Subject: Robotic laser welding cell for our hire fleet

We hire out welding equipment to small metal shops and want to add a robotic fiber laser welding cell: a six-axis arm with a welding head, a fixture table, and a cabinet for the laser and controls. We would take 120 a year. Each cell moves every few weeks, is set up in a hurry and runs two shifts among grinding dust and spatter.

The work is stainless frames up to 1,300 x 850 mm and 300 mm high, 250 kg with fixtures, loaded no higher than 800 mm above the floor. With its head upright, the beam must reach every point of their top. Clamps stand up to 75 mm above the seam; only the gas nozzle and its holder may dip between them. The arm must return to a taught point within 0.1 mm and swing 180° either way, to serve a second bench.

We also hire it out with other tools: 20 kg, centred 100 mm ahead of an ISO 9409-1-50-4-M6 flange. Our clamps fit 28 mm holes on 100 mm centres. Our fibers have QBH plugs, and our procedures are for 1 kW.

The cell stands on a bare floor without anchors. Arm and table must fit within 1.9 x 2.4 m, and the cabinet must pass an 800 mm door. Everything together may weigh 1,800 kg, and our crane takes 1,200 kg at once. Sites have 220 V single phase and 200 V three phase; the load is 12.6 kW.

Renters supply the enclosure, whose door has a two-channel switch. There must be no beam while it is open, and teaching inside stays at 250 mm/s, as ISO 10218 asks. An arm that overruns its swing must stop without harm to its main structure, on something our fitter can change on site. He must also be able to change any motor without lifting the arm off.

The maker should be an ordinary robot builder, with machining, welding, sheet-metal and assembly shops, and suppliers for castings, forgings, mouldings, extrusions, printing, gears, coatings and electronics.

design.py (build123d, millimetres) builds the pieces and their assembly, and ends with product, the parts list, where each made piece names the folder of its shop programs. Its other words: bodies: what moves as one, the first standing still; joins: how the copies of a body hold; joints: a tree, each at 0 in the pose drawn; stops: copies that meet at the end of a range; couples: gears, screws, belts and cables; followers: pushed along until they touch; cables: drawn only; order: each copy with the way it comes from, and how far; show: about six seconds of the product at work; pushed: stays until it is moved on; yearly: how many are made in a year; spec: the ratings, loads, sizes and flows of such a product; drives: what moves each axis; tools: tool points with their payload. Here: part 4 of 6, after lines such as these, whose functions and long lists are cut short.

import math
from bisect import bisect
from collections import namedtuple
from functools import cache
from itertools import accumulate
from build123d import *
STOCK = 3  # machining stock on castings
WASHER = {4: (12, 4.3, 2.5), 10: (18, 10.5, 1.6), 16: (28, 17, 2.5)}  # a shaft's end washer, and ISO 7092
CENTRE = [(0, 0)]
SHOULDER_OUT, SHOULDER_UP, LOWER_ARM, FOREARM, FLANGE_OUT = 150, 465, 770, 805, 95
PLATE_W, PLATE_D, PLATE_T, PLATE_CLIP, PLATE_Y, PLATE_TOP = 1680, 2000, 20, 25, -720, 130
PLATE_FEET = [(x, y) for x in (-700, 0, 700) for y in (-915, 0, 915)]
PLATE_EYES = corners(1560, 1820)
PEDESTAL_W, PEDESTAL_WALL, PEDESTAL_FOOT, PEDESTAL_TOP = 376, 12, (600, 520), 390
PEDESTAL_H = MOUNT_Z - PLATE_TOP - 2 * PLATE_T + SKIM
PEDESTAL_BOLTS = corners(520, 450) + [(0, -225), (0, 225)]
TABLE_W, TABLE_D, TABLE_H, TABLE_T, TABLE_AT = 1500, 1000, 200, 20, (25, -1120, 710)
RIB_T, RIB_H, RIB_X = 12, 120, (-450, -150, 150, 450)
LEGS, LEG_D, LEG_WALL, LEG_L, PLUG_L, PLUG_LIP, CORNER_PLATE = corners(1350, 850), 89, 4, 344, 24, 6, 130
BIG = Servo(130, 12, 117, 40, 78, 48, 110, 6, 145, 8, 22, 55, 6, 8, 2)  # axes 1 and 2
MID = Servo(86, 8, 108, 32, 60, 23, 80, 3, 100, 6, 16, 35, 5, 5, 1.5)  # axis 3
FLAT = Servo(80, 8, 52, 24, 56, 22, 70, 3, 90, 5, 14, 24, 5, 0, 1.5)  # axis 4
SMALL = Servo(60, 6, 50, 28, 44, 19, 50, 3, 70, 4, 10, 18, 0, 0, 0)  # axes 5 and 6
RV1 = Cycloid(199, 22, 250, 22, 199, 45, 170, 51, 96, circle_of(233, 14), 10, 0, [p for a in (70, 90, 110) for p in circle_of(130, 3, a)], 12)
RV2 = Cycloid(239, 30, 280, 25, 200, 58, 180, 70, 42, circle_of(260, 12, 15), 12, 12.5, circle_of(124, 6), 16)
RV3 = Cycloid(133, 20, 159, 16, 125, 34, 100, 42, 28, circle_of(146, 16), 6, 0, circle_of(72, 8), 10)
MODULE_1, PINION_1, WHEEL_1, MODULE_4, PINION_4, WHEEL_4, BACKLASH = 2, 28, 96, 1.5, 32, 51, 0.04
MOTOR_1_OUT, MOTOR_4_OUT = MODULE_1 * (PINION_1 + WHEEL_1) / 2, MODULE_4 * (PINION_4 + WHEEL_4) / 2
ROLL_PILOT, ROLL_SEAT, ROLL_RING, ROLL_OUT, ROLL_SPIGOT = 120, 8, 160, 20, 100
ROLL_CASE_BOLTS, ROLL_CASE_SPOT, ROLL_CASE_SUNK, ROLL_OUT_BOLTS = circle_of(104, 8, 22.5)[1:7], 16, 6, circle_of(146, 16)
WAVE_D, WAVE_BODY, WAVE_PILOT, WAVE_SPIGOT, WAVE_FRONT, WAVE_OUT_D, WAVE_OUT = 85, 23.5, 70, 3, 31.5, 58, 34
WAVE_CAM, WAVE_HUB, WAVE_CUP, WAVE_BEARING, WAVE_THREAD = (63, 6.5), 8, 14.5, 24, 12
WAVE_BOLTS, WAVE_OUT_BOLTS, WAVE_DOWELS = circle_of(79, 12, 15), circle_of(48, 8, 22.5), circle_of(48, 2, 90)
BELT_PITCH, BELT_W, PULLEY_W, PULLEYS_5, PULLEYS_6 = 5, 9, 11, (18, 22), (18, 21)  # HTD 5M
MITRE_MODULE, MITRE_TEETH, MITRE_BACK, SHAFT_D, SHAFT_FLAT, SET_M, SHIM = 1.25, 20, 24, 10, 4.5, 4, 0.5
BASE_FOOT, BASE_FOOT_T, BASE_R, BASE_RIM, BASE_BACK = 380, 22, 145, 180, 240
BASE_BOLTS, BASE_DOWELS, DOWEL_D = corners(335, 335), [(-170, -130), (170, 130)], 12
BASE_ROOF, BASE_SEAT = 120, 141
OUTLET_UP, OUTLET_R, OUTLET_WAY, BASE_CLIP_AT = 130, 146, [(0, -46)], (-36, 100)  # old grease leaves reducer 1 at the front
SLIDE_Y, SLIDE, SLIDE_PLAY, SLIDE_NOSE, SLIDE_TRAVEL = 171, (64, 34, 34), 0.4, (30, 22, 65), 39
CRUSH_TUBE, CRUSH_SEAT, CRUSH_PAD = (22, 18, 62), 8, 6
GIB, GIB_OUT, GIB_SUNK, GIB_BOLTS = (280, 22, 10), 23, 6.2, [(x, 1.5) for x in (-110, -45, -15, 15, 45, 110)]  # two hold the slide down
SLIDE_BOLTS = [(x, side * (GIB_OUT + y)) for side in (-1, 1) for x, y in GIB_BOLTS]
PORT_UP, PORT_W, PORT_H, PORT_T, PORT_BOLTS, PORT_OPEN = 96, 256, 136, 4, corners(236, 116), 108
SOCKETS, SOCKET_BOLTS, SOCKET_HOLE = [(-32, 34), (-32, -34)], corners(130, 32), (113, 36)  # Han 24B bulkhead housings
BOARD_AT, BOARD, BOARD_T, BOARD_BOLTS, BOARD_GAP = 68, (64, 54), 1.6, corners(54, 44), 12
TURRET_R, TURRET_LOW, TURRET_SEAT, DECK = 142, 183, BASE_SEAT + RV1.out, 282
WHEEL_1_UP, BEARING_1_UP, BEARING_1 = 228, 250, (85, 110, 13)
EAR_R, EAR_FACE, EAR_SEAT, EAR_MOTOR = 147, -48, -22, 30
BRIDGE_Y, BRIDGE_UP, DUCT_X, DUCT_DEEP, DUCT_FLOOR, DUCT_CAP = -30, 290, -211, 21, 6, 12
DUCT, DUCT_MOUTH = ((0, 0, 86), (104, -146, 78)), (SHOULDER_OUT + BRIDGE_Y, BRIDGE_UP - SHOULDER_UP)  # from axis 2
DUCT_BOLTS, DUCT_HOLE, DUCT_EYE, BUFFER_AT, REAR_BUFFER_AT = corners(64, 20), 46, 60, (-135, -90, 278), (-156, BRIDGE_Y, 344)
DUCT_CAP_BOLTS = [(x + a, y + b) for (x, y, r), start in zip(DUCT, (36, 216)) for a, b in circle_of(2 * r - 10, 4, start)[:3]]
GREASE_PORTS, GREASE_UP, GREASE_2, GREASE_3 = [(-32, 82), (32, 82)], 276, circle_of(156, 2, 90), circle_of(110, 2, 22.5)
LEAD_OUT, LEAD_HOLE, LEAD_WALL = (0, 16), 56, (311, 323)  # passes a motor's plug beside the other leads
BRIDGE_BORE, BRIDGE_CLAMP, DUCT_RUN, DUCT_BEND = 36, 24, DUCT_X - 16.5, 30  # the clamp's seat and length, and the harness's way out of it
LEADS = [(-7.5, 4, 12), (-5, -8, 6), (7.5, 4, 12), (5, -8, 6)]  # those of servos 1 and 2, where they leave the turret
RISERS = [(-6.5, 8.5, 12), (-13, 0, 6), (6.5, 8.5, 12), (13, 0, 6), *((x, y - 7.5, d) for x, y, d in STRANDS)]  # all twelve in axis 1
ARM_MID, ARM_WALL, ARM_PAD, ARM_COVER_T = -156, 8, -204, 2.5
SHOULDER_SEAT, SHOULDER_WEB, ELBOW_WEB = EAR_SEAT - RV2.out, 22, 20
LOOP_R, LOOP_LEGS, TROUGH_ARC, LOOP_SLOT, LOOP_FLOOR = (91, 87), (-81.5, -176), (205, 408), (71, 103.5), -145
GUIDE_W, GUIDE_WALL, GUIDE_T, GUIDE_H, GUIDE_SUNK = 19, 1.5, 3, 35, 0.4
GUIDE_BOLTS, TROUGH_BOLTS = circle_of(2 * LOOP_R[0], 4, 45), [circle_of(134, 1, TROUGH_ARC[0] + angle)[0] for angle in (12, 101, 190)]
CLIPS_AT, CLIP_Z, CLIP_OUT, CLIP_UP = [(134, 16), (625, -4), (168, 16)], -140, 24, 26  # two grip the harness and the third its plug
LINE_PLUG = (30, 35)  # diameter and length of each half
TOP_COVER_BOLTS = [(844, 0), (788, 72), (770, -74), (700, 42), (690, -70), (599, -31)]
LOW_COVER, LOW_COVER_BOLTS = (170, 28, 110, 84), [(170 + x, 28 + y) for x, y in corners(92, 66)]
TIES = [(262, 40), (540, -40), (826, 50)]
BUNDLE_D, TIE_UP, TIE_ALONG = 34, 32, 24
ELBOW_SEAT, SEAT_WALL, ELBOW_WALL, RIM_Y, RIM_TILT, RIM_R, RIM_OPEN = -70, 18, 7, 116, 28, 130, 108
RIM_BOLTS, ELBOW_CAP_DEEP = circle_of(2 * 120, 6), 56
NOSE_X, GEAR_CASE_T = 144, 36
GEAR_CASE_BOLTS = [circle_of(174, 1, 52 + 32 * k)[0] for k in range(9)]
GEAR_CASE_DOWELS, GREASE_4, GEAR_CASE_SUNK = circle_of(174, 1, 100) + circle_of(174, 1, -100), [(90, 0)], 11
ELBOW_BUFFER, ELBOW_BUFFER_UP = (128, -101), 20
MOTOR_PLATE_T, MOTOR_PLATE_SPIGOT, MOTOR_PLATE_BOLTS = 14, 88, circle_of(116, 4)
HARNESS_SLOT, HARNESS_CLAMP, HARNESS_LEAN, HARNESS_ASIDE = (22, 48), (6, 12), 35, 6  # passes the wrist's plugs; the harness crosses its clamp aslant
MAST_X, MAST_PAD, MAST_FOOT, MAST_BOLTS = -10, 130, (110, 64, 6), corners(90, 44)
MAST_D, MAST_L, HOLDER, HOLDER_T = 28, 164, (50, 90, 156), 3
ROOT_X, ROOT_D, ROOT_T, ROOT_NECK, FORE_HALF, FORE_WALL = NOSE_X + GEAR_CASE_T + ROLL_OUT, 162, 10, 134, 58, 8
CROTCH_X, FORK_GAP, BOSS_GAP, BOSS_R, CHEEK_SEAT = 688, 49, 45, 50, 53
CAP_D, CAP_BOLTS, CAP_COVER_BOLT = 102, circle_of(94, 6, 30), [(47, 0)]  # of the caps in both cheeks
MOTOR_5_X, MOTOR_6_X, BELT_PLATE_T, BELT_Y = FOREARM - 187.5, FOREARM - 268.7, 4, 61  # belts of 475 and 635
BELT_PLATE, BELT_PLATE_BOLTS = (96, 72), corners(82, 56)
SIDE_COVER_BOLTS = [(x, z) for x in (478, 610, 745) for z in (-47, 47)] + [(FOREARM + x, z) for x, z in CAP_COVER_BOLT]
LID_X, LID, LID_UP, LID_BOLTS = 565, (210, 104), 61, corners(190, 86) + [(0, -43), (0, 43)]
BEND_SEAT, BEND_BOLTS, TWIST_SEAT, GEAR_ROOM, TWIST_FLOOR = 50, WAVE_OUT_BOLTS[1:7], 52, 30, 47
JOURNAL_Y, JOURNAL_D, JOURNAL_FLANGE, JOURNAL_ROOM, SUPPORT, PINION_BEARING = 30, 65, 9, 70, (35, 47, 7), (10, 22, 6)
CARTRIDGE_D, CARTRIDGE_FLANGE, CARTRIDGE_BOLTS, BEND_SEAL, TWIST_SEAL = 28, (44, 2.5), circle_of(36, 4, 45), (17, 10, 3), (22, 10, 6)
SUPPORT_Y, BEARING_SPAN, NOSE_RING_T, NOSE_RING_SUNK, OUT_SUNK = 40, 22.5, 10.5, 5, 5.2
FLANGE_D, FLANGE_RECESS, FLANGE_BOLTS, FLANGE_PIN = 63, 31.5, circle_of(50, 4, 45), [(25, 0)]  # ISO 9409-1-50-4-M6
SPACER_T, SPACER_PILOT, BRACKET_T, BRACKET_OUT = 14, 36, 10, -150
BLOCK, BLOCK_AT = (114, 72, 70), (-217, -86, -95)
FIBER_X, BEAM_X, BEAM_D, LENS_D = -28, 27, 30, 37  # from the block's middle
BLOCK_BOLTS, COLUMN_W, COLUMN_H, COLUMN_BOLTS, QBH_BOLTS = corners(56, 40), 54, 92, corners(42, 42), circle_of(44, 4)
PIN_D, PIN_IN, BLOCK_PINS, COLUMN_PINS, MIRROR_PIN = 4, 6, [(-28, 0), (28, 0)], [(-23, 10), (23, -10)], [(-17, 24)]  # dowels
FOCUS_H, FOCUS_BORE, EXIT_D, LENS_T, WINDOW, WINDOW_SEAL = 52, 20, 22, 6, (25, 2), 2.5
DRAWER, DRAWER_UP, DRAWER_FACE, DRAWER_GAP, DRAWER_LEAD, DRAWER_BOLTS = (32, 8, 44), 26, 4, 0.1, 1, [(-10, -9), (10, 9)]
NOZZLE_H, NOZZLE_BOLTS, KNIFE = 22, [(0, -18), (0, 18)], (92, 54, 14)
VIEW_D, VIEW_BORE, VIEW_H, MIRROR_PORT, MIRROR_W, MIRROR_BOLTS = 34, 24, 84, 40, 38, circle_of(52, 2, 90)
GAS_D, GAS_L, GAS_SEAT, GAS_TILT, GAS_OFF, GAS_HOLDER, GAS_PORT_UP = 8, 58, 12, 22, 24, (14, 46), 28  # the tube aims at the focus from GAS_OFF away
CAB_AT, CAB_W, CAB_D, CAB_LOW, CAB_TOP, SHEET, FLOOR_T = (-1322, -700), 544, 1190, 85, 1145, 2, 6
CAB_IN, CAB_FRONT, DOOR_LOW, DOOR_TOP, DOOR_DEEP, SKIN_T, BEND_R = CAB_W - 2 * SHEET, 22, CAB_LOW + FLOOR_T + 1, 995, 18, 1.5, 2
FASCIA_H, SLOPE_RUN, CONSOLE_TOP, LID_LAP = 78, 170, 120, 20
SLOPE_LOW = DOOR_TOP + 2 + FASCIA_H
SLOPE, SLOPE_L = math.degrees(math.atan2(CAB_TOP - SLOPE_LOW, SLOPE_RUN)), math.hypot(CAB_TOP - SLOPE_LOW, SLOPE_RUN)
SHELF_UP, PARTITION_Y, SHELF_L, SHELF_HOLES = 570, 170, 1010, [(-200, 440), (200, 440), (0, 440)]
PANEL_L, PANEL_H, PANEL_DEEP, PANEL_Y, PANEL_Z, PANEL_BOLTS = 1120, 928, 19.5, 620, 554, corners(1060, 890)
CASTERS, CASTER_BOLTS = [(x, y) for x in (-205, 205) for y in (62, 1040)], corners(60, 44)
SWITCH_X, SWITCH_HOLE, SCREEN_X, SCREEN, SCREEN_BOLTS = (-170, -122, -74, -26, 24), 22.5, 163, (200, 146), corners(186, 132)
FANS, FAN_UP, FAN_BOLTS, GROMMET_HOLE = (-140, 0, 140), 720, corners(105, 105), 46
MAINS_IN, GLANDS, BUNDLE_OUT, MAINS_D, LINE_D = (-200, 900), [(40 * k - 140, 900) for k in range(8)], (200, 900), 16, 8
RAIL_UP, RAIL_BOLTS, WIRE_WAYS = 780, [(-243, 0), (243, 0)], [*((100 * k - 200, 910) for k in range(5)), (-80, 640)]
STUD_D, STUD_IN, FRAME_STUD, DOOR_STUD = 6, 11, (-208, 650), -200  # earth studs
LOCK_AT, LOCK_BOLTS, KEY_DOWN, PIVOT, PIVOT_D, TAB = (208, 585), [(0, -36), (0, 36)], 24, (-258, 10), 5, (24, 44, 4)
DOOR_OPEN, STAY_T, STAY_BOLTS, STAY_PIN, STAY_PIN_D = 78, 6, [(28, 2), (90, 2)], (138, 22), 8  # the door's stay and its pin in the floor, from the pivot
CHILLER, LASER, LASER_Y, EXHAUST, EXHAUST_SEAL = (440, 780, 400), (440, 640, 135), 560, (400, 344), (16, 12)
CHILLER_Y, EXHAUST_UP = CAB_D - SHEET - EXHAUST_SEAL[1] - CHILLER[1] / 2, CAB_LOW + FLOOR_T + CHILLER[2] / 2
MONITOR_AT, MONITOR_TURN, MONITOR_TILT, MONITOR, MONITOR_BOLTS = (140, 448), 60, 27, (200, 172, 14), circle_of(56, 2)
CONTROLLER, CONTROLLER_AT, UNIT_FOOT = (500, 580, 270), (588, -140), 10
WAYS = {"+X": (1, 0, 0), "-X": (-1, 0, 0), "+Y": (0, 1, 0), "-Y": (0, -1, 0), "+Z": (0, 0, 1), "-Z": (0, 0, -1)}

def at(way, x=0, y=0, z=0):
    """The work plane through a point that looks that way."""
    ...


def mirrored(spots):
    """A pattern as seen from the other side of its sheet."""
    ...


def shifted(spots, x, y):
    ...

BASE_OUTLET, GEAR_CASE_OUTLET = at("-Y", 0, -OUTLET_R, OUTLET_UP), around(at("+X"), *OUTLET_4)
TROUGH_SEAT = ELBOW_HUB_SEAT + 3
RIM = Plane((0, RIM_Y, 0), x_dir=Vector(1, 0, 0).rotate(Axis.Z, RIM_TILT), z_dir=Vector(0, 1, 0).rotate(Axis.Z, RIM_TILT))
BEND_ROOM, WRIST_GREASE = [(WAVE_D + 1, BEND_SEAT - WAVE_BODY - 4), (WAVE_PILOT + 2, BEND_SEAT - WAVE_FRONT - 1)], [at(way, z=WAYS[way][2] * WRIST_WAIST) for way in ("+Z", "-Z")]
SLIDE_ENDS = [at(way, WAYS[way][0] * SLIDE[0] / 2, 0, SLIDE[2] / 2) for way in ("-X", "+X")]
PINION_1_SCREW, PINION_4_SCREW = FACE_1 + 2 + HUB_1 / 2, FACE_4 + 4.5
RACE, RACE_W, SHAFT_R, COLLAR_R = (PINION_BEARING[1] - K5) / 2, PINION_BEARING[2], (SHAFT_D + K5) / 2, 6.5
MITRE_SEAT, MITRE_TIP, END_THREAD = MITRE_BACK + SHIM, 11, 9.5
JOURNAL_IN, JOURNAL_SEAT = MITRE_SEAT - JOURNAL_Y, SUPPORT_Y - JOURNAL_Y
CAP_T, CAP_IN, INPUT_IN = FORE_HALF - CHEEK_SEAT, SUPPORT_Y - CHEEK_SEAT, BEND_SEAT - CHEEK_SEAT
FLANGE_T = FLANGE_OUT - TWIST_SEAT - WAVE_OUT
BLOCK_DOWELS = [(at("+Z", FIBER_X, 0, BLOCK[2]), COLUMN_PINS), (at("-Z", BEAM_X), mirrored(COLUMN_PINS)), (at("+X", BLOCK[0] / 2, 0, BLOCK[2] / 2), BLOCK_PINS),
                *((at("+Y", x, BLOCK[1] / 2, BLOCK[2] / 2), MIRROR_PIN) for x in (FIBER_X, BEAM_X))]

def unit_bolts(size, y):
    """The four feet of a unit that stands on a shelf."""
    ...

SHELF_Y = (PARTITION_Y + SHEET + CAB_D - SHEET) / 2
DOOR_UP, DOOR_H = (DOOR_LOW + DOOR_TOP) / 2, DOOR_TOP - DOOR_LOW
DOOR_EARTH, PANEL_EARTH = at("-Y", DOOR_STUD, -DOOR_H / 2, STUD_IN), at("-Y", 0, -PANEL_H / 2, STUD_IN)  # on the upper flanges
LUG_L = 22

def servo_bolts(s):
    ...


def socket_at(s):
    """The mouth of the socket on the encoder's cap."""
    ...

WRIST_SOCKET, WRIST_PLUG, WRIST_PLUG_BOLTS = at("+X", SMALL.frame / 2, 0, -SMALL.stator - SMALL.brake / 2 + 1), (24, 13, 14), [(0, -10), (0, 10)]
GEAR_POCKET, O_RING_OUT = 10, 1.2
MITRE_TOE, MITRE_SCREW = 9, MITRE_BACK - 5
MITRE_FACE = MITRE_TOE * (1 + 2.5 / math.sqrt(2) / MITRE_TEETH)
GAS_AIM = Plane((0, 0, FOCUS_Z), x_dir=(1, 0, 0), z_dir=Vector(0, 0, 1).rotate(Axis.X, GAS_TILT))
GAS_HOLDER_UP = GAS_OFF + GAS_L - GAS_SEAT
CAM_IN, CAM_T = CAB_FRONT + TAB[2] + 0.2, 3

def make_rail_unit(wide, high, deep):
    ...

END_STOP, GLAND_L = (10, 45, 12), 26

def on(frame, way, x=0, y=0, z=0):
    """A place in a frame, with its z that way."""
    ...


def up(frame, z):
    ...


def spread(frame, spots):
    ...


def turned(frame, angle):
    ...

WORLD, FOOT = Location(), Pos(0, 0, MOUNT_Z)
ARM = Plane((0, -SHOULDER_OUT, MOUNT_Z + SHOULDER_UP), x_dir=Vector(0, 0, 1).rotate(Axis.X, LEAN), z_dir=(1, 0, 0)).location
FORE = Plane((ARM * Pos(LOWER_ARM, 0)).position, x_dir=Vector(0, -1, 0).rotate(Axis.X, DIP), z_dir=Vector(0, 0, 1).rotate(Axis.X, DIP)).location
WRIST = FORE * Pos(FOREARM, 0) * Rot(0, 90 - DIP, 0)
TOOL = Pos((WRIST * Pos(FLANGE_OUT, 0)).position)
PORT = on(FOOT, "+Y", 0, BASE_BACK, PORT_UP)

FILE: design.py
PORT_SOCKETS, BOARD_PLACE = spread(up(PORT, PORT_T), SOCKETS), on(PORT, "-Z", BOARD_AT, 0, -BOARD_GAP)
SEAT_1, SEAT_2, SEAT_3 = on(FOOT, "-Z", z=TURRET_SEAT), on(FOOT, "-X", EAR_SEAT, -SHOULDER_OUT, SHOULDER_UP), on(FORE, "-Y", y=ELBOW_SEAT)
SEAT_4, SEAT_5, SEAT_6 = on(FORE, "+X", NOSE_X + GEAR_CASE_T), on(FORE, "-Y", FOREARM, BEND_SEAT), on(WRIST, "+X", TWIST_SEAT)
OUT_2, OUT_3, OUT_5 = on(ARM, "-Z", z=EAR_SEAT), on(ARM, "-Z", LOWER_ARM, 0, ELBOW_SEAT), on(WRIST, "-Y", y=BEND_SEAT)
GAP_2, GAP_3 = EAR_MOTOR - EAR_SEAT, RV3.back + MOTOR_PLATE_T
BELT_PLATES = on(FORE, "+Y", MOTOR_5_X, FORE_HALF - BELT_PLATE_T), on(FORE, "-Y", MOTOR_6_X, BELT_PLATE_T - FORE_HALF)
MOTOR_1, MOTOR_2, MOTOR_3 = turned(on(FOOT, "-Z", MOTOR_1_OUT, 0, DECK), 180), up(SEAT_2, -GAP_2), turned(up(SEAT_3, -GAP_3), -90)
MOTOR_4, MOTOR_5, MOTOR_6 = turned(on(FORE, "+X", NOSE_X, MOTOR_4_OUT), -90), turned(BELT_PLATES[0], -90), turned(BELT_PLATES[1], 90)
ROTOR_1 = turned(MOTOR_1, 180 / PINION_1)
PINION_1_PLACE, PINION_4_PLACE = on(ROTOR_1, "-Z", z=BIG.reach), on(MOTOR_4, "-Z", z=FLAT.reach)
BOLTS_2, BOLTS_3 = up(OUT_2, RV2.out + SHOULDER_WEB), up(OUT_3, RV3.out + ELBOW_WEB)
DUCT_PLACE = on(FOOT, "+X", DUCT_X, -SHOULDER_OUT, SHOULDER_UP)
DUCT_CAP_PLACE = on(DUCT_PLACE, "-Z", z=-DUCT_DEEP)
ARM_OUTSIDE = ARM_PAD - ARM_COVER_T
CLIPS = [on(ARM, "-Z", x, y, z) for (x, y), z in zip(TIES, (ARM_PAD, ARM_PAD, ARM_OUTSIDE))]
MAST, ELBOW_CAP = FORE * Pos(MAST_X, 0, MAST_PAD), FORE * RIM.location
HOLDER_UP = MAST_FOOT[2] + MAST_L + HOLDER[1] / 2
JOURNAL_PLACE, CARTRIDGE_PLACE, FLANGE_PLACE = on(WRIST, "-Y", y=-JOURNAL_Y), on(WRIST, "+X", TWIST_FLOOR), up(SEAT_6, WAVE_OUT)
CAP_PLACE, INPUT_PLACE = on(FORE, "-Y", FOREARM, -CHEEK_SEAT), on(FORE, "+Y", FOREARM, CHEEK_SEAT)
PULLEYS = up(MOTOR_5, SMALL.reach - PULLEY_W), on(SEAT_5, "-Z", z=BEND_SEAT - BELT_Y), up(MOTOR_6, SMALL.reach - PULLEY_W), up(JOURNAL_PLACE, BELT_Y - JOURNAL_Y)
MITRES = on(WRIST, "+X"), on(WRIST, "-Y")
RACES = [*(up(JOURNAL_PLACE, JOURNAL_IN + z) for z in (0, BEARING_SPAN)), up(MITRES[0], MITRE_SEAT), *(up(seat, -SHIM - RACE_W) for seat in (SEAT_6, SEAT_5)), up(SEAT_5, WAVE_BEARING)]
SHIMS = [*(up(mitre, MITRE_BACK) for mitre in MITRES[::-1]), *(up(seat, -SHIM) for seat in (SEAT_6, SEAT_5))]
END_WASHERS = [*(on(mitre, "-Z", z=MITRE_FACE) for mitre in MITRES[::-1]), up(SEAT_6, WAVE_HUB)]
SIDE_COVERS = on(FORE, "+Y", FOREARM, FORE_HALF), on(FORE, "-Y", FOREARM, -FORE_HALF)
GREASE_PLUGS = [*spread(up(FOOT, GREASE_UP), GREASE_PORTS), *spread(on(MOTOR_2, "-Z"), GREASE_2), *spread(on(SEAT_3, "-Z", z=-GAP_3), mirrored(GREASE_3)), *spread(SEAT_4, GREASE_4),
                FORE * Pos(NOSE_X, 0) * GEAR_CASE_OUTLET.location, FOOT * BASE_OUTLET.location, *(WRIST * port.location for port in WRIST_GREASE)]
BUFFERS, ELBOW_BUFFERS = (on(FOOT, "-Y", *BUFFER_AT), on(FOOT, "+Z", *REAR_BUFFER_AT)), [on(FORE, way, *ELBOW_BUFFER, WAYS[way][2] * ELBOW_BUFFER_UP) for way in ("+Z", "-Z")]
SLIDE_PLACE, GIB_SEAT = (FOOT * Pos(0, SLIDE_Y, z) for z in (BASE_RIM - SLIDE[2], BASE_RIM))
CRUSH_PLACES = [SLIDE_PLACE * end.offset(-CRUSH_SEAT).location for end in SLIDE_ENDS]
BASE_CLIP, ARM_CLIPS = turned(on(FOOT, "-Z", *BASE_CLIP_AT, BASE_ROOF - STOCK), 125), [on(ARM, "-Z", x, y, CLIP_Z) for x, y in CLIPS_AT]
ELBOW_HUB, LINE_PLUG_PLACE = ARM * Pos(LOWER_ARM, 0), on(ARM_CLIPS[2], "+X", -LINE_PLUG[1] / 2, -CLIP_OUT, CLIP_UP)
RING_PLACE, ELBOW_CLAMP = turned(SEAT_3, 180), turned(on(FORE, "+Y", -LOOP_R[0], ELBOW_SEAT + HARNESS_CLAMP[0]), 180)
WRIST_PLUGS = [motor * WRIST_SOCKET.location for motor in (MOTOR_5, MOTOR_6)]

BRACKET, BLK = up(TOOL, -SPACER_T - BRACKET_T), TOOL * Pos(*BLOCK_AT)
UPRIGHT = on(BLK, "+X", BLOCK[0] / 2, 0, BLOCK[2] / 2)
COLUMN, FOCUS_PLACE, VIEW = BLK * Pos(FIBER_X, 0, BLOCK[2]), BLK * Pos(BEAM_X, 0, -FOCUS_H), BLK * Pos(BEAM_X, 0, BLOCK[2])
QBH, KNIFE_PLACE, DRAWER_PLACE = up(COLUMN, COLUMN_H), up(FOCUS_PLACE, -NOZZLE_H - KNIFE[2]), on(FOCUS_PLACE, "-X", -COLUMN_W / 2, 0, DRAWER_UP)
MIRRORS = spread(on(BLK, "+Y", 0, BLOCK[1] / 2, BLOCK[2] / 2), [(FIBER_X, 0), (BEAM_X, 0)])
GAS_PLACE, GAS_HOLDER_PLACE = (FOCUS_PLACE * GAS_AIM.offset(z).location for z in (GAS_OFF, GAS_HOLDER_UP))
FITTINGS = on(GAS_HOLDER_PLACE, "+X", GAS_HOLDER[0] / 2, 0, GAS_PORT_UP), on(KNIFE_PLACE, "-X", -KNIFE[0] / 2, 0, KNIFE[2] / 2)
WINDOW_PLACE = up(FOCUS_PLACE, DRAWER_UP + DRAWER[1] / 2 + DRAWER_GAP - WINDOW_SEAL - WINDOW[1])
HEAD_PINS = [place for face, spots in BLOCK_DOWELS for place in spread(BLK * face.offset(-PIN_IN).location, spots)]

PLATE, PEDESTAL, TABLE = Pos(0, PLATE_Y, PLATE_TOP), Pos(0, 0, PLATE_TOP), Pos(*TABLE_AT)
WALLS = [on(turned(up(PEDESTAL, PLATE_T + PEDESTAL_H / 2), 90 * k), "-Y", PEDESTAL_WALL / 2, PEDESTAL_WALL - PEDESTAL_W / 2) for k in range(4)]
LEG_TOPS = [turned(place, angle) for place, angle in zip(spread(up(TABLE, -TABLE_H), LEGS), (180, 90, 270, 0))]
LEG_ENDS = [up(top, -LEG_L - 2 * PLUG_LIP) for top in LEG_TOPS]
CONTROL = Pos(*CONTROLLER_AT, PLATE_TOP)
EYES = [turned(place, 80 * (x > 0 > y)) for place, (x, y) in zip(spread(PLATE, PLATE_EYES), PLATE_EYES)]

CAB = Pos(*CAB_AT)
CAB_FLOOR, BACK, PARTITION = up(CAB, CAB_LOW), on(CAB, "-Y", y=CAB_D), on(CAB, "-Y", y=PARTITION_Y + SHEET)
CONSOLE = CAB * Pos(0, SLOPE_RUN / 2, (SLOPE_LOW + CAB_TOP) / 2) * Rot(SLOPE, 0, 0)
SWITCHES, SCREEN_PLACE = spread(CONSOLE, [(x, 0) for x in SWITCH_X]), CONSOLE * Pos(SCREEN_X, 0)
DOOR, LOCK = on(CAB, "+Y", z=DOOR_UP), on(CAB, "-Y", LOCK_AT[0], 0, LOCK_AT[1])
MONITOR_PLACE = turned(CAB * Pos(*MONITOR_AT, CAB_TOP + SKIN_T), MONITOR_TURN)

PANELS = [turned(CAB * Pos(0, PANEL_Y, PANEL_Z), angle) * at("-X", CAB_W / 2 + PANEL_DEEP).location for angle in (0, 180)]
KEEPER, STANDOFF_L = Pos(CAB_IN / 2 - TAB[1] + 6.5, LOCK_AT[1]) * Rot(0, 0, -90), SHEET + PANEL_DEEP - SKIN_T
CHILLER_PLACE, LASER_PLACE = CAB * Pos(0, CHILLER_Y, CAB_LOW + FLOOR_T), CAB * Pos(0, LASER_Y, SHELF_UP)
RAIL = PARTITION * Pos(0, RAIL_UP, SHEET)
RAIL_SIZES = {"Earth terminals": (24, 60, 48), "Main breaker": (36, 84, 70), **dict.fromkeys(("Chiller breaker", "Supply breaker", "Laser breaker"), (18, 84, 70)), "Contactor": (54, 78, 86),
              "Power supply": (56, 124, 112), **dict.fromkeys(("Safety relay", "Beam relay"), (22.5, 99, 110)), "Weld controller": (126, 110, 60), "Gas valve": (44, 70, 56)}
RAIL_EDGES = [*accumulate((size[0] for size in RAIL_SIZES.values()), initial=-220)]
RAIL_UNITS = {name: (edge + size[0] / 2, *size) for edge, (name, size) in zip(RAIL_EDGES, RAIL_SIZES.items())}
END_STOPS = spread(RAIL, [(RAIL_EDGES[0] - END_STOP[0] / 2, 0), (RAIL_EDGES[-1] + END_STOP[0] / 2, 0)])
FAN_PLACES, GLAND_PLACES = spread(up(BACK, SHEET), [(x, FAN_UP) for x in FANS]), [on(BACK, "-Z", *spot) for spot in (MAINS_IN, *GLANDS)]
GROMMETS = [BACK * Pos(*BUNDLE_OUT), *spread(PARTITION, WIRE_WAYS), *spread(CAB * Pos(0, SHELF_Y, SHELF_UP - SHEET), SHELF_HOLES)]
EARTH_STUDS = [turned(PARTITION * Pos(*FRAME_STUD), 90), on(DOOR * DOOR_EARTH.location, "-Z"), *(on(panel * PANEL_EARTH.location, "-Z") for panel in PANELS)]
EARTH_LUGS = [up(stud, sheet) for stud, sheet in zip(EARTH_STUDS, (SHEET, SHEET, SKIN_T, SKIN_T))]
CLINCH_NUTS = [*spread(on(LASER_PLACE, "-Z", z=-SHEET), unit_bolts(LASER, 0)), *spread(on(RAIL, "-Z", z=-SHEET), RAIL_BOLTS), *spread(on(MONITOR_PLACE, "-Z", z=-SKIN_T), MONITOR_BOLTS)]


def on_rail(name):
    x, *size = RAIL_UNITS[name]
    return RAIL * Pos(x, 0) * make_rail_unit(*size)


# ================================================================ order of assembly
# The arm's and the head's screws are class 12.9, and they and all set screws go in with threadlocker. Flange sealant goes under the covers, the connector plate
# and the elbow motor plate, on the outputs of reducers 1 and 5, on the seats of reducers 4 to 6 and under journal and gear cartridge; it is no step below
# Reducers 5 and 6 are packed with their grease as they are put in.
# The harness is in two halves, which are tested and then drawn in with their plugs on; every clamp and grommet on its way is split, and closed round it afterwards.
# The base's half goes up the tube of axis 1: the motors' plugs leave by the turret's lead hole, and the line socket by the bridge and the duct. The elbow's half goes in,
# wrist plugs first, through the ring's floor, the elbow's slot and the roll tube; its line plug drops through the lower arm's slot before the trough is hung there.
# The halves meet under the lower arm's low cover, the wrist's leads are plugged in under the forearm's lid, and the covers go on last.
SEATS, RIDERS = {}, {}


def pointing(frame, way="+Z"):
    """A frame's direction in the product."""
    way = WAYS.get(way, way)
    return [round(v, 5) + 0.0 for v in ((frame * Pos(*way)).position - frame.position).normalized()]


def point(frame, *spot):
    return [round(v, 3) + 0.0 for v in (frame * Pos(*spot or (0, 0, 0))).position]


def along(frame, *move):
    """A move in a frame, as the product sees it."""
    return [round(v, 3) + 0.0 for v in (frame * Pos(*move)).position - frame.position]


def copies(name, last, first=1):
    return [f"{name}-{k}" for k in range(first, last + 1)]


def put(names, frame=None, way="+Z", travel=0):
    names = [names] if isinstance(names, str) else names
    return {"put": names, **({"from": pointing(frame, way), "travel": travel} if frame else {})}


def group(name, steps, frame=None, way="+Z", travel=0):
    """What is built aside, and the step that brings it in."""
    return [{"group": name, "steps": steps}, put("@" + name, frame, way, travel)]


def winding(step, *moves):
    """The same step for a way in that goes round corners."""
    return {"put": step["put"], "path": [[round(v * step["travel"], 3) for v in step["from"]], *map(list, moves)]}


def fasten(link, m, long, seat, spots=CENTRE, kind="Screw", travel=0):
    """The step that drives screws, their heads on the seat; they ride on the link."""
    name = f"{kind} M{m}x{long}"
    places = SEATS.setdefault(name, [])
    names = copies(name, len(places) + len(spots), len(places) + 1)
    places += spread(seat, spots)
    RIDERS.setdefault(link, []).extend(names)
    return put(names, seat, "+Z", travel or long + 10)


def set_screw(link, m, long, hub, way, out, z):
    """The step that drives a set screw whose tip is that far out from the hub's axis."""
    return fasten(link, m, long, on(hub, way, WAYS[way][0] * (out + long), WAYS[way][1] * (out + long), z), kind="Set screw")


def servo(kind, k=1, parts=("stator", "rotor", "brake", "encoder")):
    return [f"{kind} servo {part}-{k}" for part in parts]


def reducer(axis):
    return [f"Reducer {axis} {part}-1" for part in ("case", "output", "input")]


def input_drive(axis, kind, k, s, seat, long, *more):
    """A servo with its O-ring and the reducer's input gear, which go in and come out as one."""
    return group(f"motor {axis}", [put([*servo(kind, k), *more]), put(f"{kind} servo O-ring-{k}", seat, "+Z", 65), put(f"Reducer {axis} input-1", seat, "+Z", 55),
                                   fasten(f"rotor {axis}", s.end, long, up(seat, GEAR_POCKET))], seat, "-Z", 120)


def hub_screws(seat, u, long, travel):
    """The screws that hold the lower arm to a reducer, on their hardened washers."""
    return [put(copies(f"Washer M{u.out_m}", len(u.out_bolts)), seat, "+Z", travel), fasten("lower arm", u.out_m, long, up(seat, WASHER[u.out_m][2]), u.out_bolts, travel=travel)]


def earthing(k):
    stud = EARTH_STUDS[k - 1]
    return [put(f"Earth stud-{k}", stud, "-Z", 15), put(f"Ring lug-{k}", stud, "+Z", 15), put(f"Nut M6-{k}", stud, "+Z", 15)]


def bearing(size, k=1):
    return [f"Bearing {size} {ring} ring-{k}" for ring in ("inner", "outer")]


def case_screws(link, seat, u, long):
    return fasten(link, u.case_m, long, up(seat, u.flange - u.sunk), u.case_bolts)


def motor_screws(link, motor, s, long):
    return fasten(link, s.screw, long, on(motor, "-Z", z=-s.flange), servo_bolts(s))


def end_screw(link, k):
    """The screw and washer that clamp a hub to its shaft's bearing."""
    return [put(f"Washer M4-{k}", END_WASHERS[k - 1], "+Z", 10), fasten(link, 4, 10, up(END_WASHERS[k - 1], WASHER[4][2]), kind="Button screw")]


def belt_drive(axis, k, pulley):
    """A wrist motor on its plate, with its pulley."""
    plate = BELT_PLATES[k - 1]
    return [*group(f"drive {axis}", [put(servo("Wrist", k)), put(f"Belt plate-{k}", plate, "+Z", 25), fasten("forearm", 4, 10, up(plate, BELT_PLATE_T), servo_bolts(SMALL)),
                                     put(pulley, plate, "+Z", 20), set_screw(f"rotor {axis}", SET_M, 6, PULLEYS[2 * k - 2], "+X", SHAFT_FLAT, PULLEY_W / 2)], plate, "+Z", 130),
            fasten("forearm", 4, 12, up(plate, BELT_PLATE_T), BELT_PLATE_BOLTS)]


TURRET_STEPS = [
    put("Turret-1"),
    put(bearing(6817), FOOT, "-Z", 100),
    *group("reducer 1", [put(reducer(1)[:2]), put("O-ring 1-1", FOOT, "+Z", 80),
                         *group("input 1", [put("Reducer 1 input-1"), put("Turret wheel-1", FOOT, "+Z", 45), put("Shaft seal-1", FOOT, "+Z", 15)], FOOT, "+Z", 45)], FOOT, "-Z", 100),
    case_screws("turret", SEAT_1, RV1, 40),
    *group("base", [put("Base-1"), put("Turret tube-1", FOOT, "+Z", 70), put("Grease plug-9", FOOT, "-Y", 20)], FOOT, "-Z", 150),
    fasten("frame", RV1.out_m, 40, on(FOOT, "-Z", z=BASE_ROOF), mirrored(RV1.out_bolts)),
    *group("drive 1", [put([*servo("Large", 1), "Motor plug-1"]), put("Large servo O-ring-1", MOTOR_1, "+Z", 65), put("Turret pinion-1", MOTOR_1, "+Z", 45),
                       set_screw("rotor 1", 6, 10, PINION_1_PLACE, "-X", BIG.shaft / 2, PINION_1_SCREW)], FOOT, "+Z", 80),
    motor_screws("turret", MOTOR_1, BIG, 25),
    put(copies("Grease plug", 2), FOOT, "+Z", 20),
    *group("reducer 2", [put(reducer(2)[:2]), put("O-ring 2-1", SEAT_2, "-Z", 55)], SEAT_2, "+Z", 90),
    case_screws("turret", SEAT_2, RV2, 30),
    put(copies("Grease plug", 4, 3), SEAT_2, "-Z", 70),
    *input_drive(2, "Large", 2, BIG, SEAT_2, 20, "Motor plug-2"),
    motor_screws("turret", MOTOR_2, BIG, 25),
    put("Buffer-1", FOOT, "-Y", 20), put("Buffer-2", FOOT, "+Z", 20),
    *group("stop", [put("Stop slide-1"), *(put(f"{name}-{k}", end, "+Z", 15) for k, end in enumerate(CRUSH_PLACES, 1) for name in ("Crush tube", "Stop buffer"))], FOOT, "+Z", 40),
    put("Slide gib-1", FOOT, "+Z", 35), put("Slide gib-2", FOOT, "-X", 300),
    fasten("frame", 6, 16, up(GIB_SEAT, GIB[2] - GIB_SUNK), SLIDE_BOLTS)]

HARNESS_STEPS = [
    put("Duct harness clamp-1", ARM, "-Z", 30),
    put("Lead grommet-1", FOOT, "+Z", 14),
    put("Bundle clip-4", FOOT, "-Z", 130),
    fasten("frame", 5, 12, up(BASE_CLIP, 4), travel=125),
    *group("connector plate", [put("Connector plate-1"), put(copies("Standoff M3", 4), PORT, "+Z", 20), put("Battery board-1", PORT, "-Z", 20),
                               fasten("frame", 3, 6, up(BOARD_PLACE, BOARD_T), BOARD_BOLTS), *(put([f"Socket-{k}", f"Hood-{k}"], PORT, "+Z", 25) for k in (1, 2)),
                               *(fasten("frame", 4, 8, up(socket, 4), SOCKET_BOLTS) for socket in PORT_SOCKETS)], PORT, "+Z", 30),
    fasten("frame", 5, 10, up(PORT, PORT_T), PORT_BOLTS)]

ELBOW_STEPS = [
    put("Elbow housing-1"),
    put("Elbow harness clamp-1", FORE, "-Y", 30),
    *group("drive 3", [put(reducer(3)[:2]), put("O-ring 3-1", SEAT_3, "-Z", 40), put("Elbow motor plate-1", SEAT_3, "-Z", 20),
                       fasten("elbow", 5, 25, on(SEAT_3, "-Z", z=-GAP_3), MOTOR_PLATE_BOLTS), put(copies("Grease plug", 6, 5), SEAT_3, "-Z", 20),
                       *input_drive(3, "Elbow", 1, MID, SEAT_3, 16), motor_screws("elbow", MOTOR_3, MID, 20)], SEAT_3, "+Z", 220),
    case_screws("elbow", SEAT_3, RV3, 30),
    put("Harness ring-1", SEAT_3, "+Z", 45),
    fasten("elbow", 3, 10, up(RING_PLACE, GUIDE_T - GUIDE_SUNK), GUIDE_BOLTS, "Sunk screw", 45),
    put("Elbow buffer-1", FORE, "+Z", 15), put("Elbow buffer-2", FORE, "-Z", 15),
    put(copies("Dowel 6x16", 2), FORE, "+X", 20),
    *group("drive 4", [put("Gear case-1"), put("Roll tube-1", FORE, "-X", 80),
                       *group("reducer 4", [put(reducer(4)), put("Roll wheel-1", FORE, "-X", 20)], FORE, "+X", 60),
                       fasten("elbow", 6, 35, on(FORE, "-X", NOSE_X + ROLL_CASE_SUNK), ROLL_CASE_BOLTS), put("V-ring-1", FORE, "+X", 20),
                       *group("motor 4", [put(servo("Roll")), put("Roll servo O-ring-1", FORE, "+X", 30), put("Roll pinion-1", FORE, "+X", 25),
                                          set_screw("rotor 4", SET_M, 6, PINION_4_PLACE, "-X", FLAT.shaft / 2, PINION_4_SCREW)], FORE, "-X", 35),
                       motor_screws("elbow", MOTOR_4, FLAT, 16), put("Grease plug-7", FORE, "+X", 20), put("Grease plug-8", GREASE_PLUGS[7], "+Z", 20)], FORE, "+X", 115),
    fasten("elbow", 5, 35, up(SEAT_4, -GEAR_CASE_SUNK), GEAR_CASE_BOLTS),
    *group("mast", [put("Mast foot-1"), put("Mast tube-1", MAST, "+Z", 20), put("Bundle holder-1", MAST, "+Z", 20),
                    put("Edge trim-1", MAST, "-X", 15), put("Edge trim-2", MAST, "+X", 15)], MAST, "+Z", 20),
    fasten("elbow", 6, 14, up(MAST, MAST_FOOT[2]), MAST_BOLTS)]

FOREARM_STEPS = [
    put("Forearm-1"),
    put("Wrist body-1", FORE, "+X", 130),
    *group("reducer 5", [put(reducer(5)[:2]), put(copies("Dowel 5x10", 2), SEAT_5, "+Z", 15),
                         *group("input 5", [put("Bend shaft-1"), put("Shaft key-1", SEAT_5, "+X", 10), put("Reducer 5 input-1", SEAT_5, "-Z", 40), put("Shim-4", SEAT_5, "-Z", 30),
                                            put(bearing(6900, 5), SEAT_5, "-Z", 30), put(bearing(6900, 6), SEAT_5, "+Z", 15)], SEAT_5, "-Z", 40),
                         put("Input cap-1", SEAT_5, "-Z", 30), put("Bend seal-1", SEAT_5, "-Z", 20), fasten("forearm", 3, 30, up(SEAT_5, WAVE_BODY), WAVE_BOLTS)], FORE, "+Y", 55),
    fasten("forearm", 4, 12, up(INPUT_PLACE, CAP_T), CAP_BOLTS),
    *group("cartridge", [put("Gear cartridge-1"), put(bearing(6900, 3), SEAT_6, "-Z", 15), put("Twist shaft-1", SEAT_6, "+Z", 50), put(bearing(6900, 4), SEAT_6, "+Z", 25),
                         put("Shim-2", SEAT_6, "-Z", 20), put("Mitre gear-1", SEAT_6, "-Z", 25), *end_screw("twist input", 2),
                         set_screw("twist input", SET_M, 5, MITRES[0], "+X", SHAFT_FLAT, MITRE_SCREW)], WRIST, "+X", 70),
    fasten("wrist", 3, 8, up(CARTRIDGE_PLACE, CARTRIDGE_FLANGE[1]), CARTRIDGE_BOLTS, "Button screw", 35),
    put("Shim-3", WRIST, "+X", 25), winding(put("Shaft key-2", SEAT_6, "+X", 5), along(SEAT_6, 0, 0, 25)), put("Reducer 6 input-1", WRIST, "+X", 25), *end_screw("twist input", 3),
    *group("reducer 6", [put(reducer(6)[:2]), put(copies("Dowel 5x10", 4, 3), SEAT_6, "+Z", 15)], WRIST, "+X", 30),
    put("Nose ring-1", WRIST, "+X", 25),
    fasten("wrist", 3, 35, up(SEAT_6, WAVE_BODY + NOSE_RING_T - NOSE_RING_SUNK), WAVE_BOLTS),
    put("Tool flange-1", WRIST, "+X", 20),
    fasten("flange", 5, 12, up(FLANGE_PLACE, FLANGE_T - OUT_SUNK), WAVE_OUT_BOLTS),
    *group("journal", [put("Journal-1"), put(bearing(6900, 1), JOURNAL_PLACE, "-Z", 15), put("Cross shaft-1", JOURNAL_PLACE, "+Z", 55), put(bearing(6900, 2), JOURNAL_PLACE, "+Z", 30),
                       put("Twist seal-1", JOURNAL_PLACE, "+Z", 25), put("Shim-1", JOURNAL_PLACE, "-Z", 20), put("Mitre gear-2", JOURNAL_PLACE, "-Z", 25), *end_screw("cross shaft", 1),
                       set_screw("cross shaft", SET_M, 5, MITRES[1], "+X", SHAFT_FLAT, MITRE_SCREW)], JOURNAL_PLACE, "+Z", 60),
    fasten("wrist", 5, 60, up(JOURNAL_PLACE, JOURNAL_FLANGE - OUT_SUNK), BEND_BOLTS, travel=90),
    *(put(f"Grease plug-{k}", GREASE_PLUGS[k - 1], "+Z", 20) for k in (10, 11)),  # 12 g of gear grease go in by one port until it shows at the other
    *group("bearing cap", [put("Bearing cap-1"), put(bearing(6807), CAP_PLACE, "-Z", 15)], CAP_PLACE, "+Z", 40),
    fasten("forearm", 4, 12, up(CAP_PLACE, CAP_T), CAP_BOLTS),
    put("Pulley 22-1", FORE, "+Y", 20),
    set_screw("bend input", SET_M, 6, PULLEYS[1], "+X", SHAFT_FLAT, PULLEY_W / 2),
    put("Pulley 21-1", FORE, "-Y", 20),
    set_screw("cross shaft", SET_M, 6, PULLEYS[3], "+X", SHAFT_FLAT, PULLEY_W / 2),
    *belt_drive(5, 1, "Pulley 18-1"),
    *belt_drive(6, 2, "Pulley 18-2"),
    {"put": ["Bend belt-1", "Twist belt-1"], "in_place": "wound"},  # Each belt goes on with the wrist's pulley, and is tightened by the slots of its motor plate
    *(step for k, cover in enumerate(SIDE_COVERS, 1)
      for step in (put(f"Side cover-{k}", cover, "+Z", 25), fasten("forearm", 3, 8, up(cover, 4), shifted(SIDE_COVER_BOLTS, -FOREARM, 0), travel=25)))]

ARM_STEPS = [
    *TURRET_STEPS,
    put("Lower arm-1", ARM, "-Z", 70),
    *hub_screws(BOLTS_2, RV2, 45, 140),
    *group("duct", [put("Duct-1"), put("Duct grommet-1", ARM, "-Z", 12)], ARM, "-Z", 20),
    fasten("turret", 6, 14, on(DUCT_PLACE, "-Z", z=-DUCT_FLOOR), mirrored(shifted(DUCT_BOLTS, *DUCT_MOUTH)), travel=35),
    *HARNESS_STEPS,
    put("Harness trough-1", ARM, "+Z", 120),
    fasten("lower arm", 4, 8, up(ELBOW_HUB, TROUGH_SEAT + GUIDE_T), TROUGH_BOLTS, "Button screw", 45),
    *group("elbow", ELBOW_STEPS, ARM, "+Z", 60),
    *hub_screws(BOLTS_3, RV3, 35, 115),
    {"group": "line plug", "steps": [put(["Line socket-1", "Line plug-1"]), put("Plug holder-1", ARM, "-X", 30)]},
    *(winding(put(name, ARM, "-Z", 2), along(ARM, *aside, 0), along(ARM, 0, 0, -85)) for name, aside in (("@line plug", (-15, -10)), ("Harness clip-1", (6, -4)), ("Harness clip-2", (15, -34)))),
    *(fasten("lower arm", 5, 12, up(clip, 4), travel=85) for clip in ARM_CLIPS),
    *group("forearm", FOREARM_STEPS, FORE, "+X", 30),
    *(winding(fasten("forearm", 5, 20, up(SEAT_4, ROLL_OUT + ROOT_T), half), [side * 120 * v for v in pointing(FORE)]) for side, half in ((1, ROLL_OUT_BOLTS[:8]), (-1, ROLL_OUT_BOLTS[8:]))),
    put(copies("Wrist plug", 2), FORE, "+Z", 40),
    *(fasten("forearm", 3, 8, up(plug, 3), WRIST_PLUG_BOLTS, travel=40) for plug in WRIST_PLUGS),
    put("Forearm lid-1", FORE, "+Z", 20),
    fasten("forearm", 4, 8, FORE * Pos(LID_X, 0, LID_UP + ARM_COVER_T), LID_BOLTS, "Button screw"),
    put("Elbow cover-1", ELBOW_CAP, "+Z", 60),
    fasten("elbow", 5, 16, up(ELBOW_CAP, 8), RIM_BOLTS, travel=45),
    put("Duct cover-1", ARM, "-Z", 20),
    fasten("turret", 4, 10, up(DUCT_CAP_PLACE, 4), mirrored(DUCT_CAP_BOLTS)),
    put(["Arm top cover-1", "Arm low cover-1"], ARM, "-Z", 20),
    fasten("lower arm", 4, 8, on(ARM, "-Z", z=ARM_OUTSIDE), mirrored(TOP_COVER_BOLTS + LOW_COVER_BOLTS), "Button screw"),
    put(copies("Bundle clip", 3), ARM, "-Z", 20),
    *(fasten("lower arm", 5, long, up(clip, 4)) for clip, long in zip(CLIPS, (10, 10, 12)))]

HEAD_STEPS = [
    put("Mirror block-1"),
    put("Beam dump-1", BLK, "+X", 20),
    *(put(f"Dowel 4x10-{k}", pin, "+Z", 15) for k, pin in enumerate(HEAD_PINS, 1)),
    put("Wobble mirror-1", BLK, "+Y", 60),
    put("Dichroic mirror-1", BLK, "+Y", 60),
    *(fasten("flange", 3, 10, up(mirror, 4), MIRROR_BOLTS) for mirror in MIRRORS),
    put("View tube-1", BLK, "+Z", 20),
    *group("collimator", [put("Collimator housing-1"), *(put(name, BLK, "+Z", 85) for name in ("Collimating lens-1", "Lens O-ring-1", "Lens tube-1"))], BLK, "+Z", 30),
    fasten("flange", 4, 60, up(COLUMN, 52), COLUMN_BOLTS, travel=110),
    put(["Fiber socket-1", "Fiber plug-1"], BLK, "+Z", 20),
    fasten("flange", 3, 10, up(QBH, 5), QBH_BOLTS, travel=65),
    put(["Camera lens-1", "Camera-1"], BLK, "+Z", 25),
    set_screw("flange", 3, 5, VIEW, "+Y", VIEW_BORE / 2, VIEW_H - 7),
    *group("focus", [put("Focus housing-1"), put("Focusing lens-1", BLK, "+Z", 20), put("Lens O-ring-2", BLK, "+Z", 10),
                     *group("drawer", [put("Window drawer-1"), put("Window-1", BLK, "+Z", 15), put("Window seal-1", BLK, "+Z", 10)], BLK, "-X", 55),
                     fasten("flange", 3, 10, up(DRAWER_PLACE, DRAWER_FACE), DRAWER_BOLTS)], BLK, "-Z", 20),
    fasten("flange", 4, 55, on(FOCUS_PLACE, "-Z", z=5), COLUMN_BOLTS),
    put("Nozzle ring-1", BLK, "-Z", 20),
    *group("air knife", [put("Air knife-1"), put("Gas fitting-2", BLK, "-X", 15)], BLK, "-Z", 20),
    fasten("flange", 4, 45, on(KNIFE_PLACE, "-Z"), NOZZLE_BOLTS),
    put(["Jointed arm-1", "Arm knob-1"], BLK, "-Y", 15),
    *group("nozzle", [put("Nozzle holder-1"), put("Gas tube-1", GAS_PLACE, "-Z", 20), put("Gas fitting-1", BLK, "+X", 15)], GAS_PLACE, "-Z", 15),
    *group("bracket", [put("Bracket arm-1"), put("Bracket upright-1", BLK, "-X", 20), put("Bracket gusset-1", BLK, "-Z", 70)], BLK, "+X", 20),
    fasten("flange", 5, 20, up(UPRIGHT, BRACKET_T), BLOCK_BOLTS)]

TABLE_STEPS = [
    put("Table top-1"),
    put("Table end-1", TABLE, "-X", 30), put("Table end-2", TABLE, "+X", 30),
    put("Table side-1", TABLE, "-Y", 30), put("Table side-2", TABLE, "+Y", 30),
    put(copies("Table rib", len(RIB_X)), TABLE, "-Z", 200),
    put(copies("Corner plate", 4), TABLE, "-Z", 40),
    *(step for k in range(1, 5) for step in group(f"leg {k}", [
        put(f"Leg tube-{k}"), put(f"Leg plug-{k}", TABLE, "-Z", 30), put(f"Leg plug-{k + 4}", TABLE, "+Z", 30), put(f"Leg stud-{k}", TABLE, "+Z", 30),
        *group(f"adjuster {k}", [put(f"Table foot-{k}"), put(f"Thin nut M20-{k}", TABLE, "+Z", 50)], TABLE, "-Z", 50)], TABLE, "-Z", 30))]

CABINET_STEPS = [
    put("Cabinet floor-1"),
    *(step for k, way in ((1, "+X"), (2, "-X")) for step in group(f"wall {k}", [put(f"Cabinet wall-{k}"), put(copies("Standoff M4", 4 * k, 4 * k - 3), PANELS[k - 1], "+Z", 30)], CAB, way, 30)),
    *group("partition", [put("Partition-1"), put([*copies("Clinch nut", 6, 5), *copies("Grommet", 1 + len(WIRE_WAYS), 2)], CAB, "+Y", 10), *earthing(1)], CAB, "-Y", 200),
    *group("shelf", [put("Shelf-1"), put([*copies("Clinch nut", 4), *copies("Grommet", len(GROMMETS), 2 + len(WIRE_WAYS))], CAB, "-Z", 10)], CAB, "+Y", 1050),
    put("Cabinet back-1", CAB, "+Y", 20),
    put("Door tab-1", CAB, "+Z", 160), put("Door tab-2", CAB, "-Y", 40), put("Door pad-1", CAB, "-Y", 30),
    put("Console-1", CONSOLE, "+Z", 100),
    *group("lid", [put("Cabinet lid-1"), put(copies("Clinch nut", 8, 7), CAB, "-Z", 10)], CAB, "+Z", 40),
    *(put([f"Caster fork-{k}", f"Caster wheel-{k}"], CAB, "-Z", 20) for k in range(1, 5)),
    *(fasten("frame", 6, 10, on(CAB_FLOOR, "-Z", x, y, -3), CASTER_BOLTS) for x, y in CASTERS),
    winding(put(copies("Fan", len(FANS)), CAB, "-Y", 110), (520, 0, 0)),
    *(fasten("frame", 4, 10, on(fan, "-Z", z=-SHEET), FAN_BOLTS, "Button screw") for fan in FAN_PLACES),
    put(["Gland M25-1", *copies("Gland M20", len(GLANDS)), "Grommet-1"], CAB, "+Y", 20),
    winding(put(["Gland nut M25-1", *copies("Gland nut M20", len(GLANDS))], CAB, "-Y", 110), (520, 0, 0)),
    winding(put("Exhaust seal-1", CAB, "-Y", 200), (0, 0, 45), (560, 0, 0)),
    winding(put("Chiller-1", CAB, "-Y", 40), (0, 0, 45), (0, -110, 0), (560, 0, 0)),
    winding(put("Laser source-1", CAB, "+Z", 45), (560, 0, 0)),
    *(winding(fasten("frame", m, long, up(place, 3), unit_bolts(size, 0)[side + 1:side + 3], travel=55), (0, -50, 0), (side * 100, 0, 0))
      for place, size, m, long in ((CHILLER_PLACE, CHILLER, 6, 10), (LASER_PLACE, LASER, 4, 8)) for side in (-1, 1)),

    *group("rail", [put("Rail-1"), *(put(name, RAIL, "+X", 530) for name in ("End stop-1", *(f"{unit}-1" for unit in RAIL_UNITS), "End stop-2")),
                    *(fasten("frame", 3, 12, up(stop, 13), kind="Set screw") for stop in END_STOPS)], RAIL, "+Z", 200),
    fasten("frame", 4, 6, up(RAIL, 1), RAIL_BOLTS),
    *(put(pair, CONSOLE, "+Z", 65) for pair in (["Key switch-1", "Key-1"], ["Start switch-1", "Green button-1"], ["Mode switch-1", "White button-1"],
                                                 ["Mode switch-2", "White button-2"], ["Stop switch-1", "Mushroom-1"], ["Touch screen-1", "Screen glass-1"])),
    winding(put(copies("Ring nut", len(SWITCH_X)), CONSOLE, "-Z", 60), (0, 0, -120), (0, -200, 0)),
    winding(fasten("frame", 4, 8, on(SCREEN_PLACE, "-Z", z=-SHEET), SCREEN_BOLTS), (0, 0, -170), (0, -200, 0)),
    put(["Monitor-1", "Monitor glass-1"], CAB, "+Z", 20),
    fasten("frame", 4, 8, up(MONITOR_PLACE, 4), MONITOR_BOLTS),
    put("Pivot washer-1", CAB, "-Y", 30),
    put("Door stay-1", CAB, "-Y", 200),  # it lies in the cabinet until the door is hung, and is then screwed on from below
    {"group": "door", "steps": [put("Door-1"), *earthing(2), put(["Lock-1", "Lock knob-1"], LOCK, "+Z", 40), fasten("door", 4, 8, on(LOCK, "-Z", z=-SHEET), LOCK_BOLTS),
                                put("Lock cam-1", LOCK, "-Z", 15), fasten("latch", 4, 10, on(LOCK, "-Z", z=-CAM_IN - CAM_T), kind="Button screw")]},
    winding(put("@door", CAB, "-X", 26), (0, -60, 0)),
    put("Pivot pin-1", CAB, "-Z", 25), put("Pivot pin-2", CAB, "+Z", 25),
    fasten("door", 5, 10, on(CAB, "-Z", *PIVOT, DOOR_LOW), mirrored(STAY_BOLTS)),
    put("Stay pin-1", CAB, "-Z", 25),
    *(step for k, panel in enumerate(PANELS, 1) for step in (
        *group(f"panel {k}", [put(f"Side panel-{k}"), *earthing(k + 2)], panel, "-Z", 30), fasten("frame", 4, 8, on(panel, "-Z"), PANEL_BOLTS, "Button screw")))]

ORDER = [
    put("Base plate-1"),
    *(step for k in range(1, len(PLATE_FEET) + 1) for step in group(f"foot {k}", [put(f"Levelling foot-{k}"), put(f"Nut M20-{k}", PLATE, "+Z", 50)], PLATE, "-Z", 30)),
    put(copies("Eye bolt", 4), PLATE, "+Z", 45),
    put(copies("Thin nut M24", 4), PLATE, "-Z", 25),
    *group("pedestal", [put("Pedestal foot-1"), *(put(f"Pedestal wall-{k}", PLATE, "+Z", 450) for k in range(1, 5)), put("Pedestal top-1", PLATE, "+Z", 30),
                        put(copies("Dowel 12x30", 2), PLATE, "+Z", 30)], PLATE, "+Z", 30),
    fasten("frame", 16, 40, up(PEDESTAL, PLATE_T), PEDESTAL_BOLTS),
    *group("arm", ARM_STEPS, PLATE, "+Z", 40),
    fasten("frame", 16, 40, up(FOOT, BASE_FOOT_T), BASE_BOLTS),
    *group("spacer", [put("Spacer-1"), put("Dowel 6x24-1", TOOL, "+Z", 30)], TOOL, "-Z", 20),
    *group("head", HEAD_STEPS, TOOL, "-Z", 40),
    fasten("flange", 6, 30, on(BRACKET, "-Z"), FLANGE_BOLTS),
    put(["Controller-1", "Pendant-1"], PLATE, "+X", 600),
    *group("table", TABLE_STEPS, PLATE, "+Z", 30),
    put(["Table stop-1", "Clamp bar-1", "Sample sheet-1"], TABLE, "+Z", 30),
    put([*copies("Clamping bolt", 3), "Sample branch-1"], TABLE, "+Z", 90),
    *group("cabinet", CABINET_STEPS, CAB, "-X", 100)]


# ================================================================ cables
def via(link, frame, spot, way):
    """A point on a cable's way, with the direction in which it runs there."""
    return [link, point(frame, *spot), pointing(frame, way)]


def run(link, frame, *stations):
    return [via(link, frame, station[:3], station[3]) for station in stations]


def strand(route, across, over):
    """One cable of a harness: the harness's way, set off to the side, without twist."""
    last, side, out = Vector(0, 0, 1), Vector(1, 0, 0), []
    for link, spot, way in route:
        if (normal := last.cross(Vector(way))).length > 1e-6:
            side = side.rotate(Axis((0, 0, 0), normal), last.get_angle(Vector(way)))
        last = Vector(way)
        out.append([link, [round(v, 2) for v in Vector(spot) + side * across + last.cross(side) * over], way])
    return out


def backward(route):
    return [[link, spot, [0.0 - v for v in way]] for link, spot, way in route[::-1]]


def coil(link, frame, radius, angle, z, way=(0, 1, 0)):
    """A point of a loop round the frame's z; way is outward, onward and along z."""
    return via(link, turned(frame, angle), (radius, 0, z), way)


def cable(d, *through, finish="black rubber"):
    return {"d": d, "finish": finish, "through": list(through)}


def riser(socket, k):
    """Cable k from a connector of the base, through the clip under its roof, round the free loop and up the tube of axis 1."""
    (across, down), (x, y, _) = SOCKETS[socket], RISERS[k]
    under_rib = run("frame", FOOT, (across + 20 + x, 156, 104 + y / 2, (-0.5, -1, -0.3))) * socket
    return [via("frame", FOOT, (across + 24 + 2 * x, BASE_BACK + PORT_T - 16, PORT_UP - down + y / 2 - 2 * socket), "-Y"), *under_rib, *backward(strand(backward(BASE_LOOP), x, -y))]


def lead_out(k):
    return run("turret", FOOT * Pos(*LEAD_OUT), *((*LEADS[k][:2], z, "+Z") for z in (LEAD_WALL[0] - 2, LEAD_WALL[1] + 2)))


def into(link, motor, s, aside=0):
    return via(link, motor * Pos(0, aside), socket_at(s), "-X")


def to_servo(k):
    """Strand k from the elbow's clamp to its servo; the encoder's cable lies beside that of power and brake."""
    axis, side = 3 + k % 4, 2 * (k // 4) - 1
    if axis < 5:
        motor, s, stations = {3: (MOTOR_3, MID, [(-66, 30, -62, (0.4, 1, -0.4)), (-31, 86, -78, (0.7, 0.7, 0))]), 4: (MOTOR_4, FLAT, [(-42, 16, -72, (1, 0.8, -0.3)), (28, 52, -68, (1, 0.4, 0.1))])}[axis]
        return [*run("elbow", FORE * Pos(0, 0, 3 * side), *stations), into("elbow", motor, s, 4 * side)]
    end, plug = 2 * axis - 11, WRIST_PLUGS[axis - 5] * Pos(0, 0, WRIST_PLUG[2] / 2 + 2.6 * side)
    past = [via("forearm", plug, (MOTOR_6_X - MOTOR_5_X, -3, 1), "+X")] * (axis == 5)
    return [*strand(ROLL_WAY, 2.6 * end, 2.6 * side), *past, via("forearm", plug, (end * WRIST_PLUG[0] / 2, 0, 0), (-end, 0, 0))]


def to_controller(k, x, lane):
    """From gland k along the floor to a socket in the controller's back."""
    out = CAB_AT[0] + GLANDS[k - 1][0]
    return [*gland(k), *run("frame", WORLD, (out, 630, 300, DOWN), (out + 160, 720 - lane, 4, "+X"), (300, 560 - lane, 4, (1, -0.2, 0)), (580 + x, 320 - lane / 2, 170, (0, -1, 0.8))),
            via("frame", CONTROL, (x, CONTROLLER[1] / 2, 80), "-Y")]


def terminal(name, x=0, top=True, leaving=True, tier=1):
    """A terminal on the upper or lower face of a unit on the rail."""
    place, _, high, _ = RAIL_UNITS[name]
    return via("frame", RAIL, (place + x, high / 2 if top else -high / 2, 16 + 16 * tier), "+Y" if top == leaving else "-Y")


def jumper(d, first, start, second, end, rise, finish="grey plastic"):
    """A lead between two units on the rail: over them, or with a rise below zero under them."""
    ends = terminal(first, start, rise > 0), terminal(second, end, rise > 0, False)
    middle = [(a + b) / 2 for a, b in zip(ends[0][1], ends[1][1])]
    return cable(d, ends[0], via("frame", Pos(*middle), (0, 0, rise), "+X" if ends[1][1][0] > ends[0][1][0] else "-X"), ends[1], finish=finish)


def wire_way(k, x=0, z=0, way="+Y"):
    return via("frame", CAB, (WIRE_WAYS[k][0] + x, PARTITION_Y, WIRE_WAYS[k][1] + z), way)


def gland(k):
    """Out through a gland in the back wall, and down."""
    return [*(via("frame", GLAND_PLACES[k], (0, 0, z), "+Z") for z in (-12, GLAND_L)), via("frame", GLAND_PLACES[k], (0, 130, 125), "+Y")]


def trailing(k, d):
    """The end of a line that lies on the floor behind its gland, on its way to the workshop's fittings."""
    return run("frame", GLAND_PLACES[k], (0, 700, 135, "+Y"), (0, MAINS_IN[1] - d / 2, 300, "+Z"))


def lug(link, k):
    return via(link, EARTH_LUGS[k], (LUG_L, 0, 2.5), "+X")


def on_chiller(x, way="+Z", y=0):
    """A connection in the chiller's top, under the holes of the shelf."""
    return via("frame", CAB, (x, SHELF_Y + SHELF_HOLES[0][1] + y, CAB_LOW + FLOOR_T + CHILLER[2]), way)


def sleeved(x, z):
    """The end of a lead in the mouth of the bundle's sleeve."""
    return via("frame", CAB, (BUNDLE_OUT[0] + x, CAB_D - 50, BUNDLE_OUT[1] + z), "+Y")


DUCT_WAY = (0, -SHOULDER_OUT - BRIDGE_Y, SHOULDER_UP - BRIDGE_UP)
# Axis 1: a metre of free cable lies between the clip in the base and the turret's clamps, which twists it by 180 degrees a metre.
BASE_LOOP = [via("frame", BASE_CLIP, (TIE_ALONG, 0, TIE_UP), "+X"),
             *(coil("frame", FOOT, r, angle, z, (0, 1, -0.12)) for r, angle, z in ((104, 190, 74), (106, 245, 60), (108, 300, 47), (108, 360, 35))),
             coil("frame", FOOT, 108, 420, 24), coil("frame", FOOT, 110, 480, 21, (-0.15, 1, 0)), coil("frame", FOOT, 52, 536, 40, (-1, 0.5, 0.55)),
             *run("frame", FOOT, (0, 0, BASE_ROOF - 4, "+Z"), (0, 0, BEARING_1_UP - 10, "+Z"))]
# Axis 2: 0.45 m of free harness between the bridge's clamp and the first clip in the lower arm twist by 290 degrees a metre.
DUCT_FRAME, DUCT_SPAN = FOOT * Plane((DUCT_RUN, BRIDGE_Y, BRIDGE_UP), x_dir=(1, 0, 0), z_dir=DUCT_WAY).location, math.hypot(*DUCT_MOUTH)
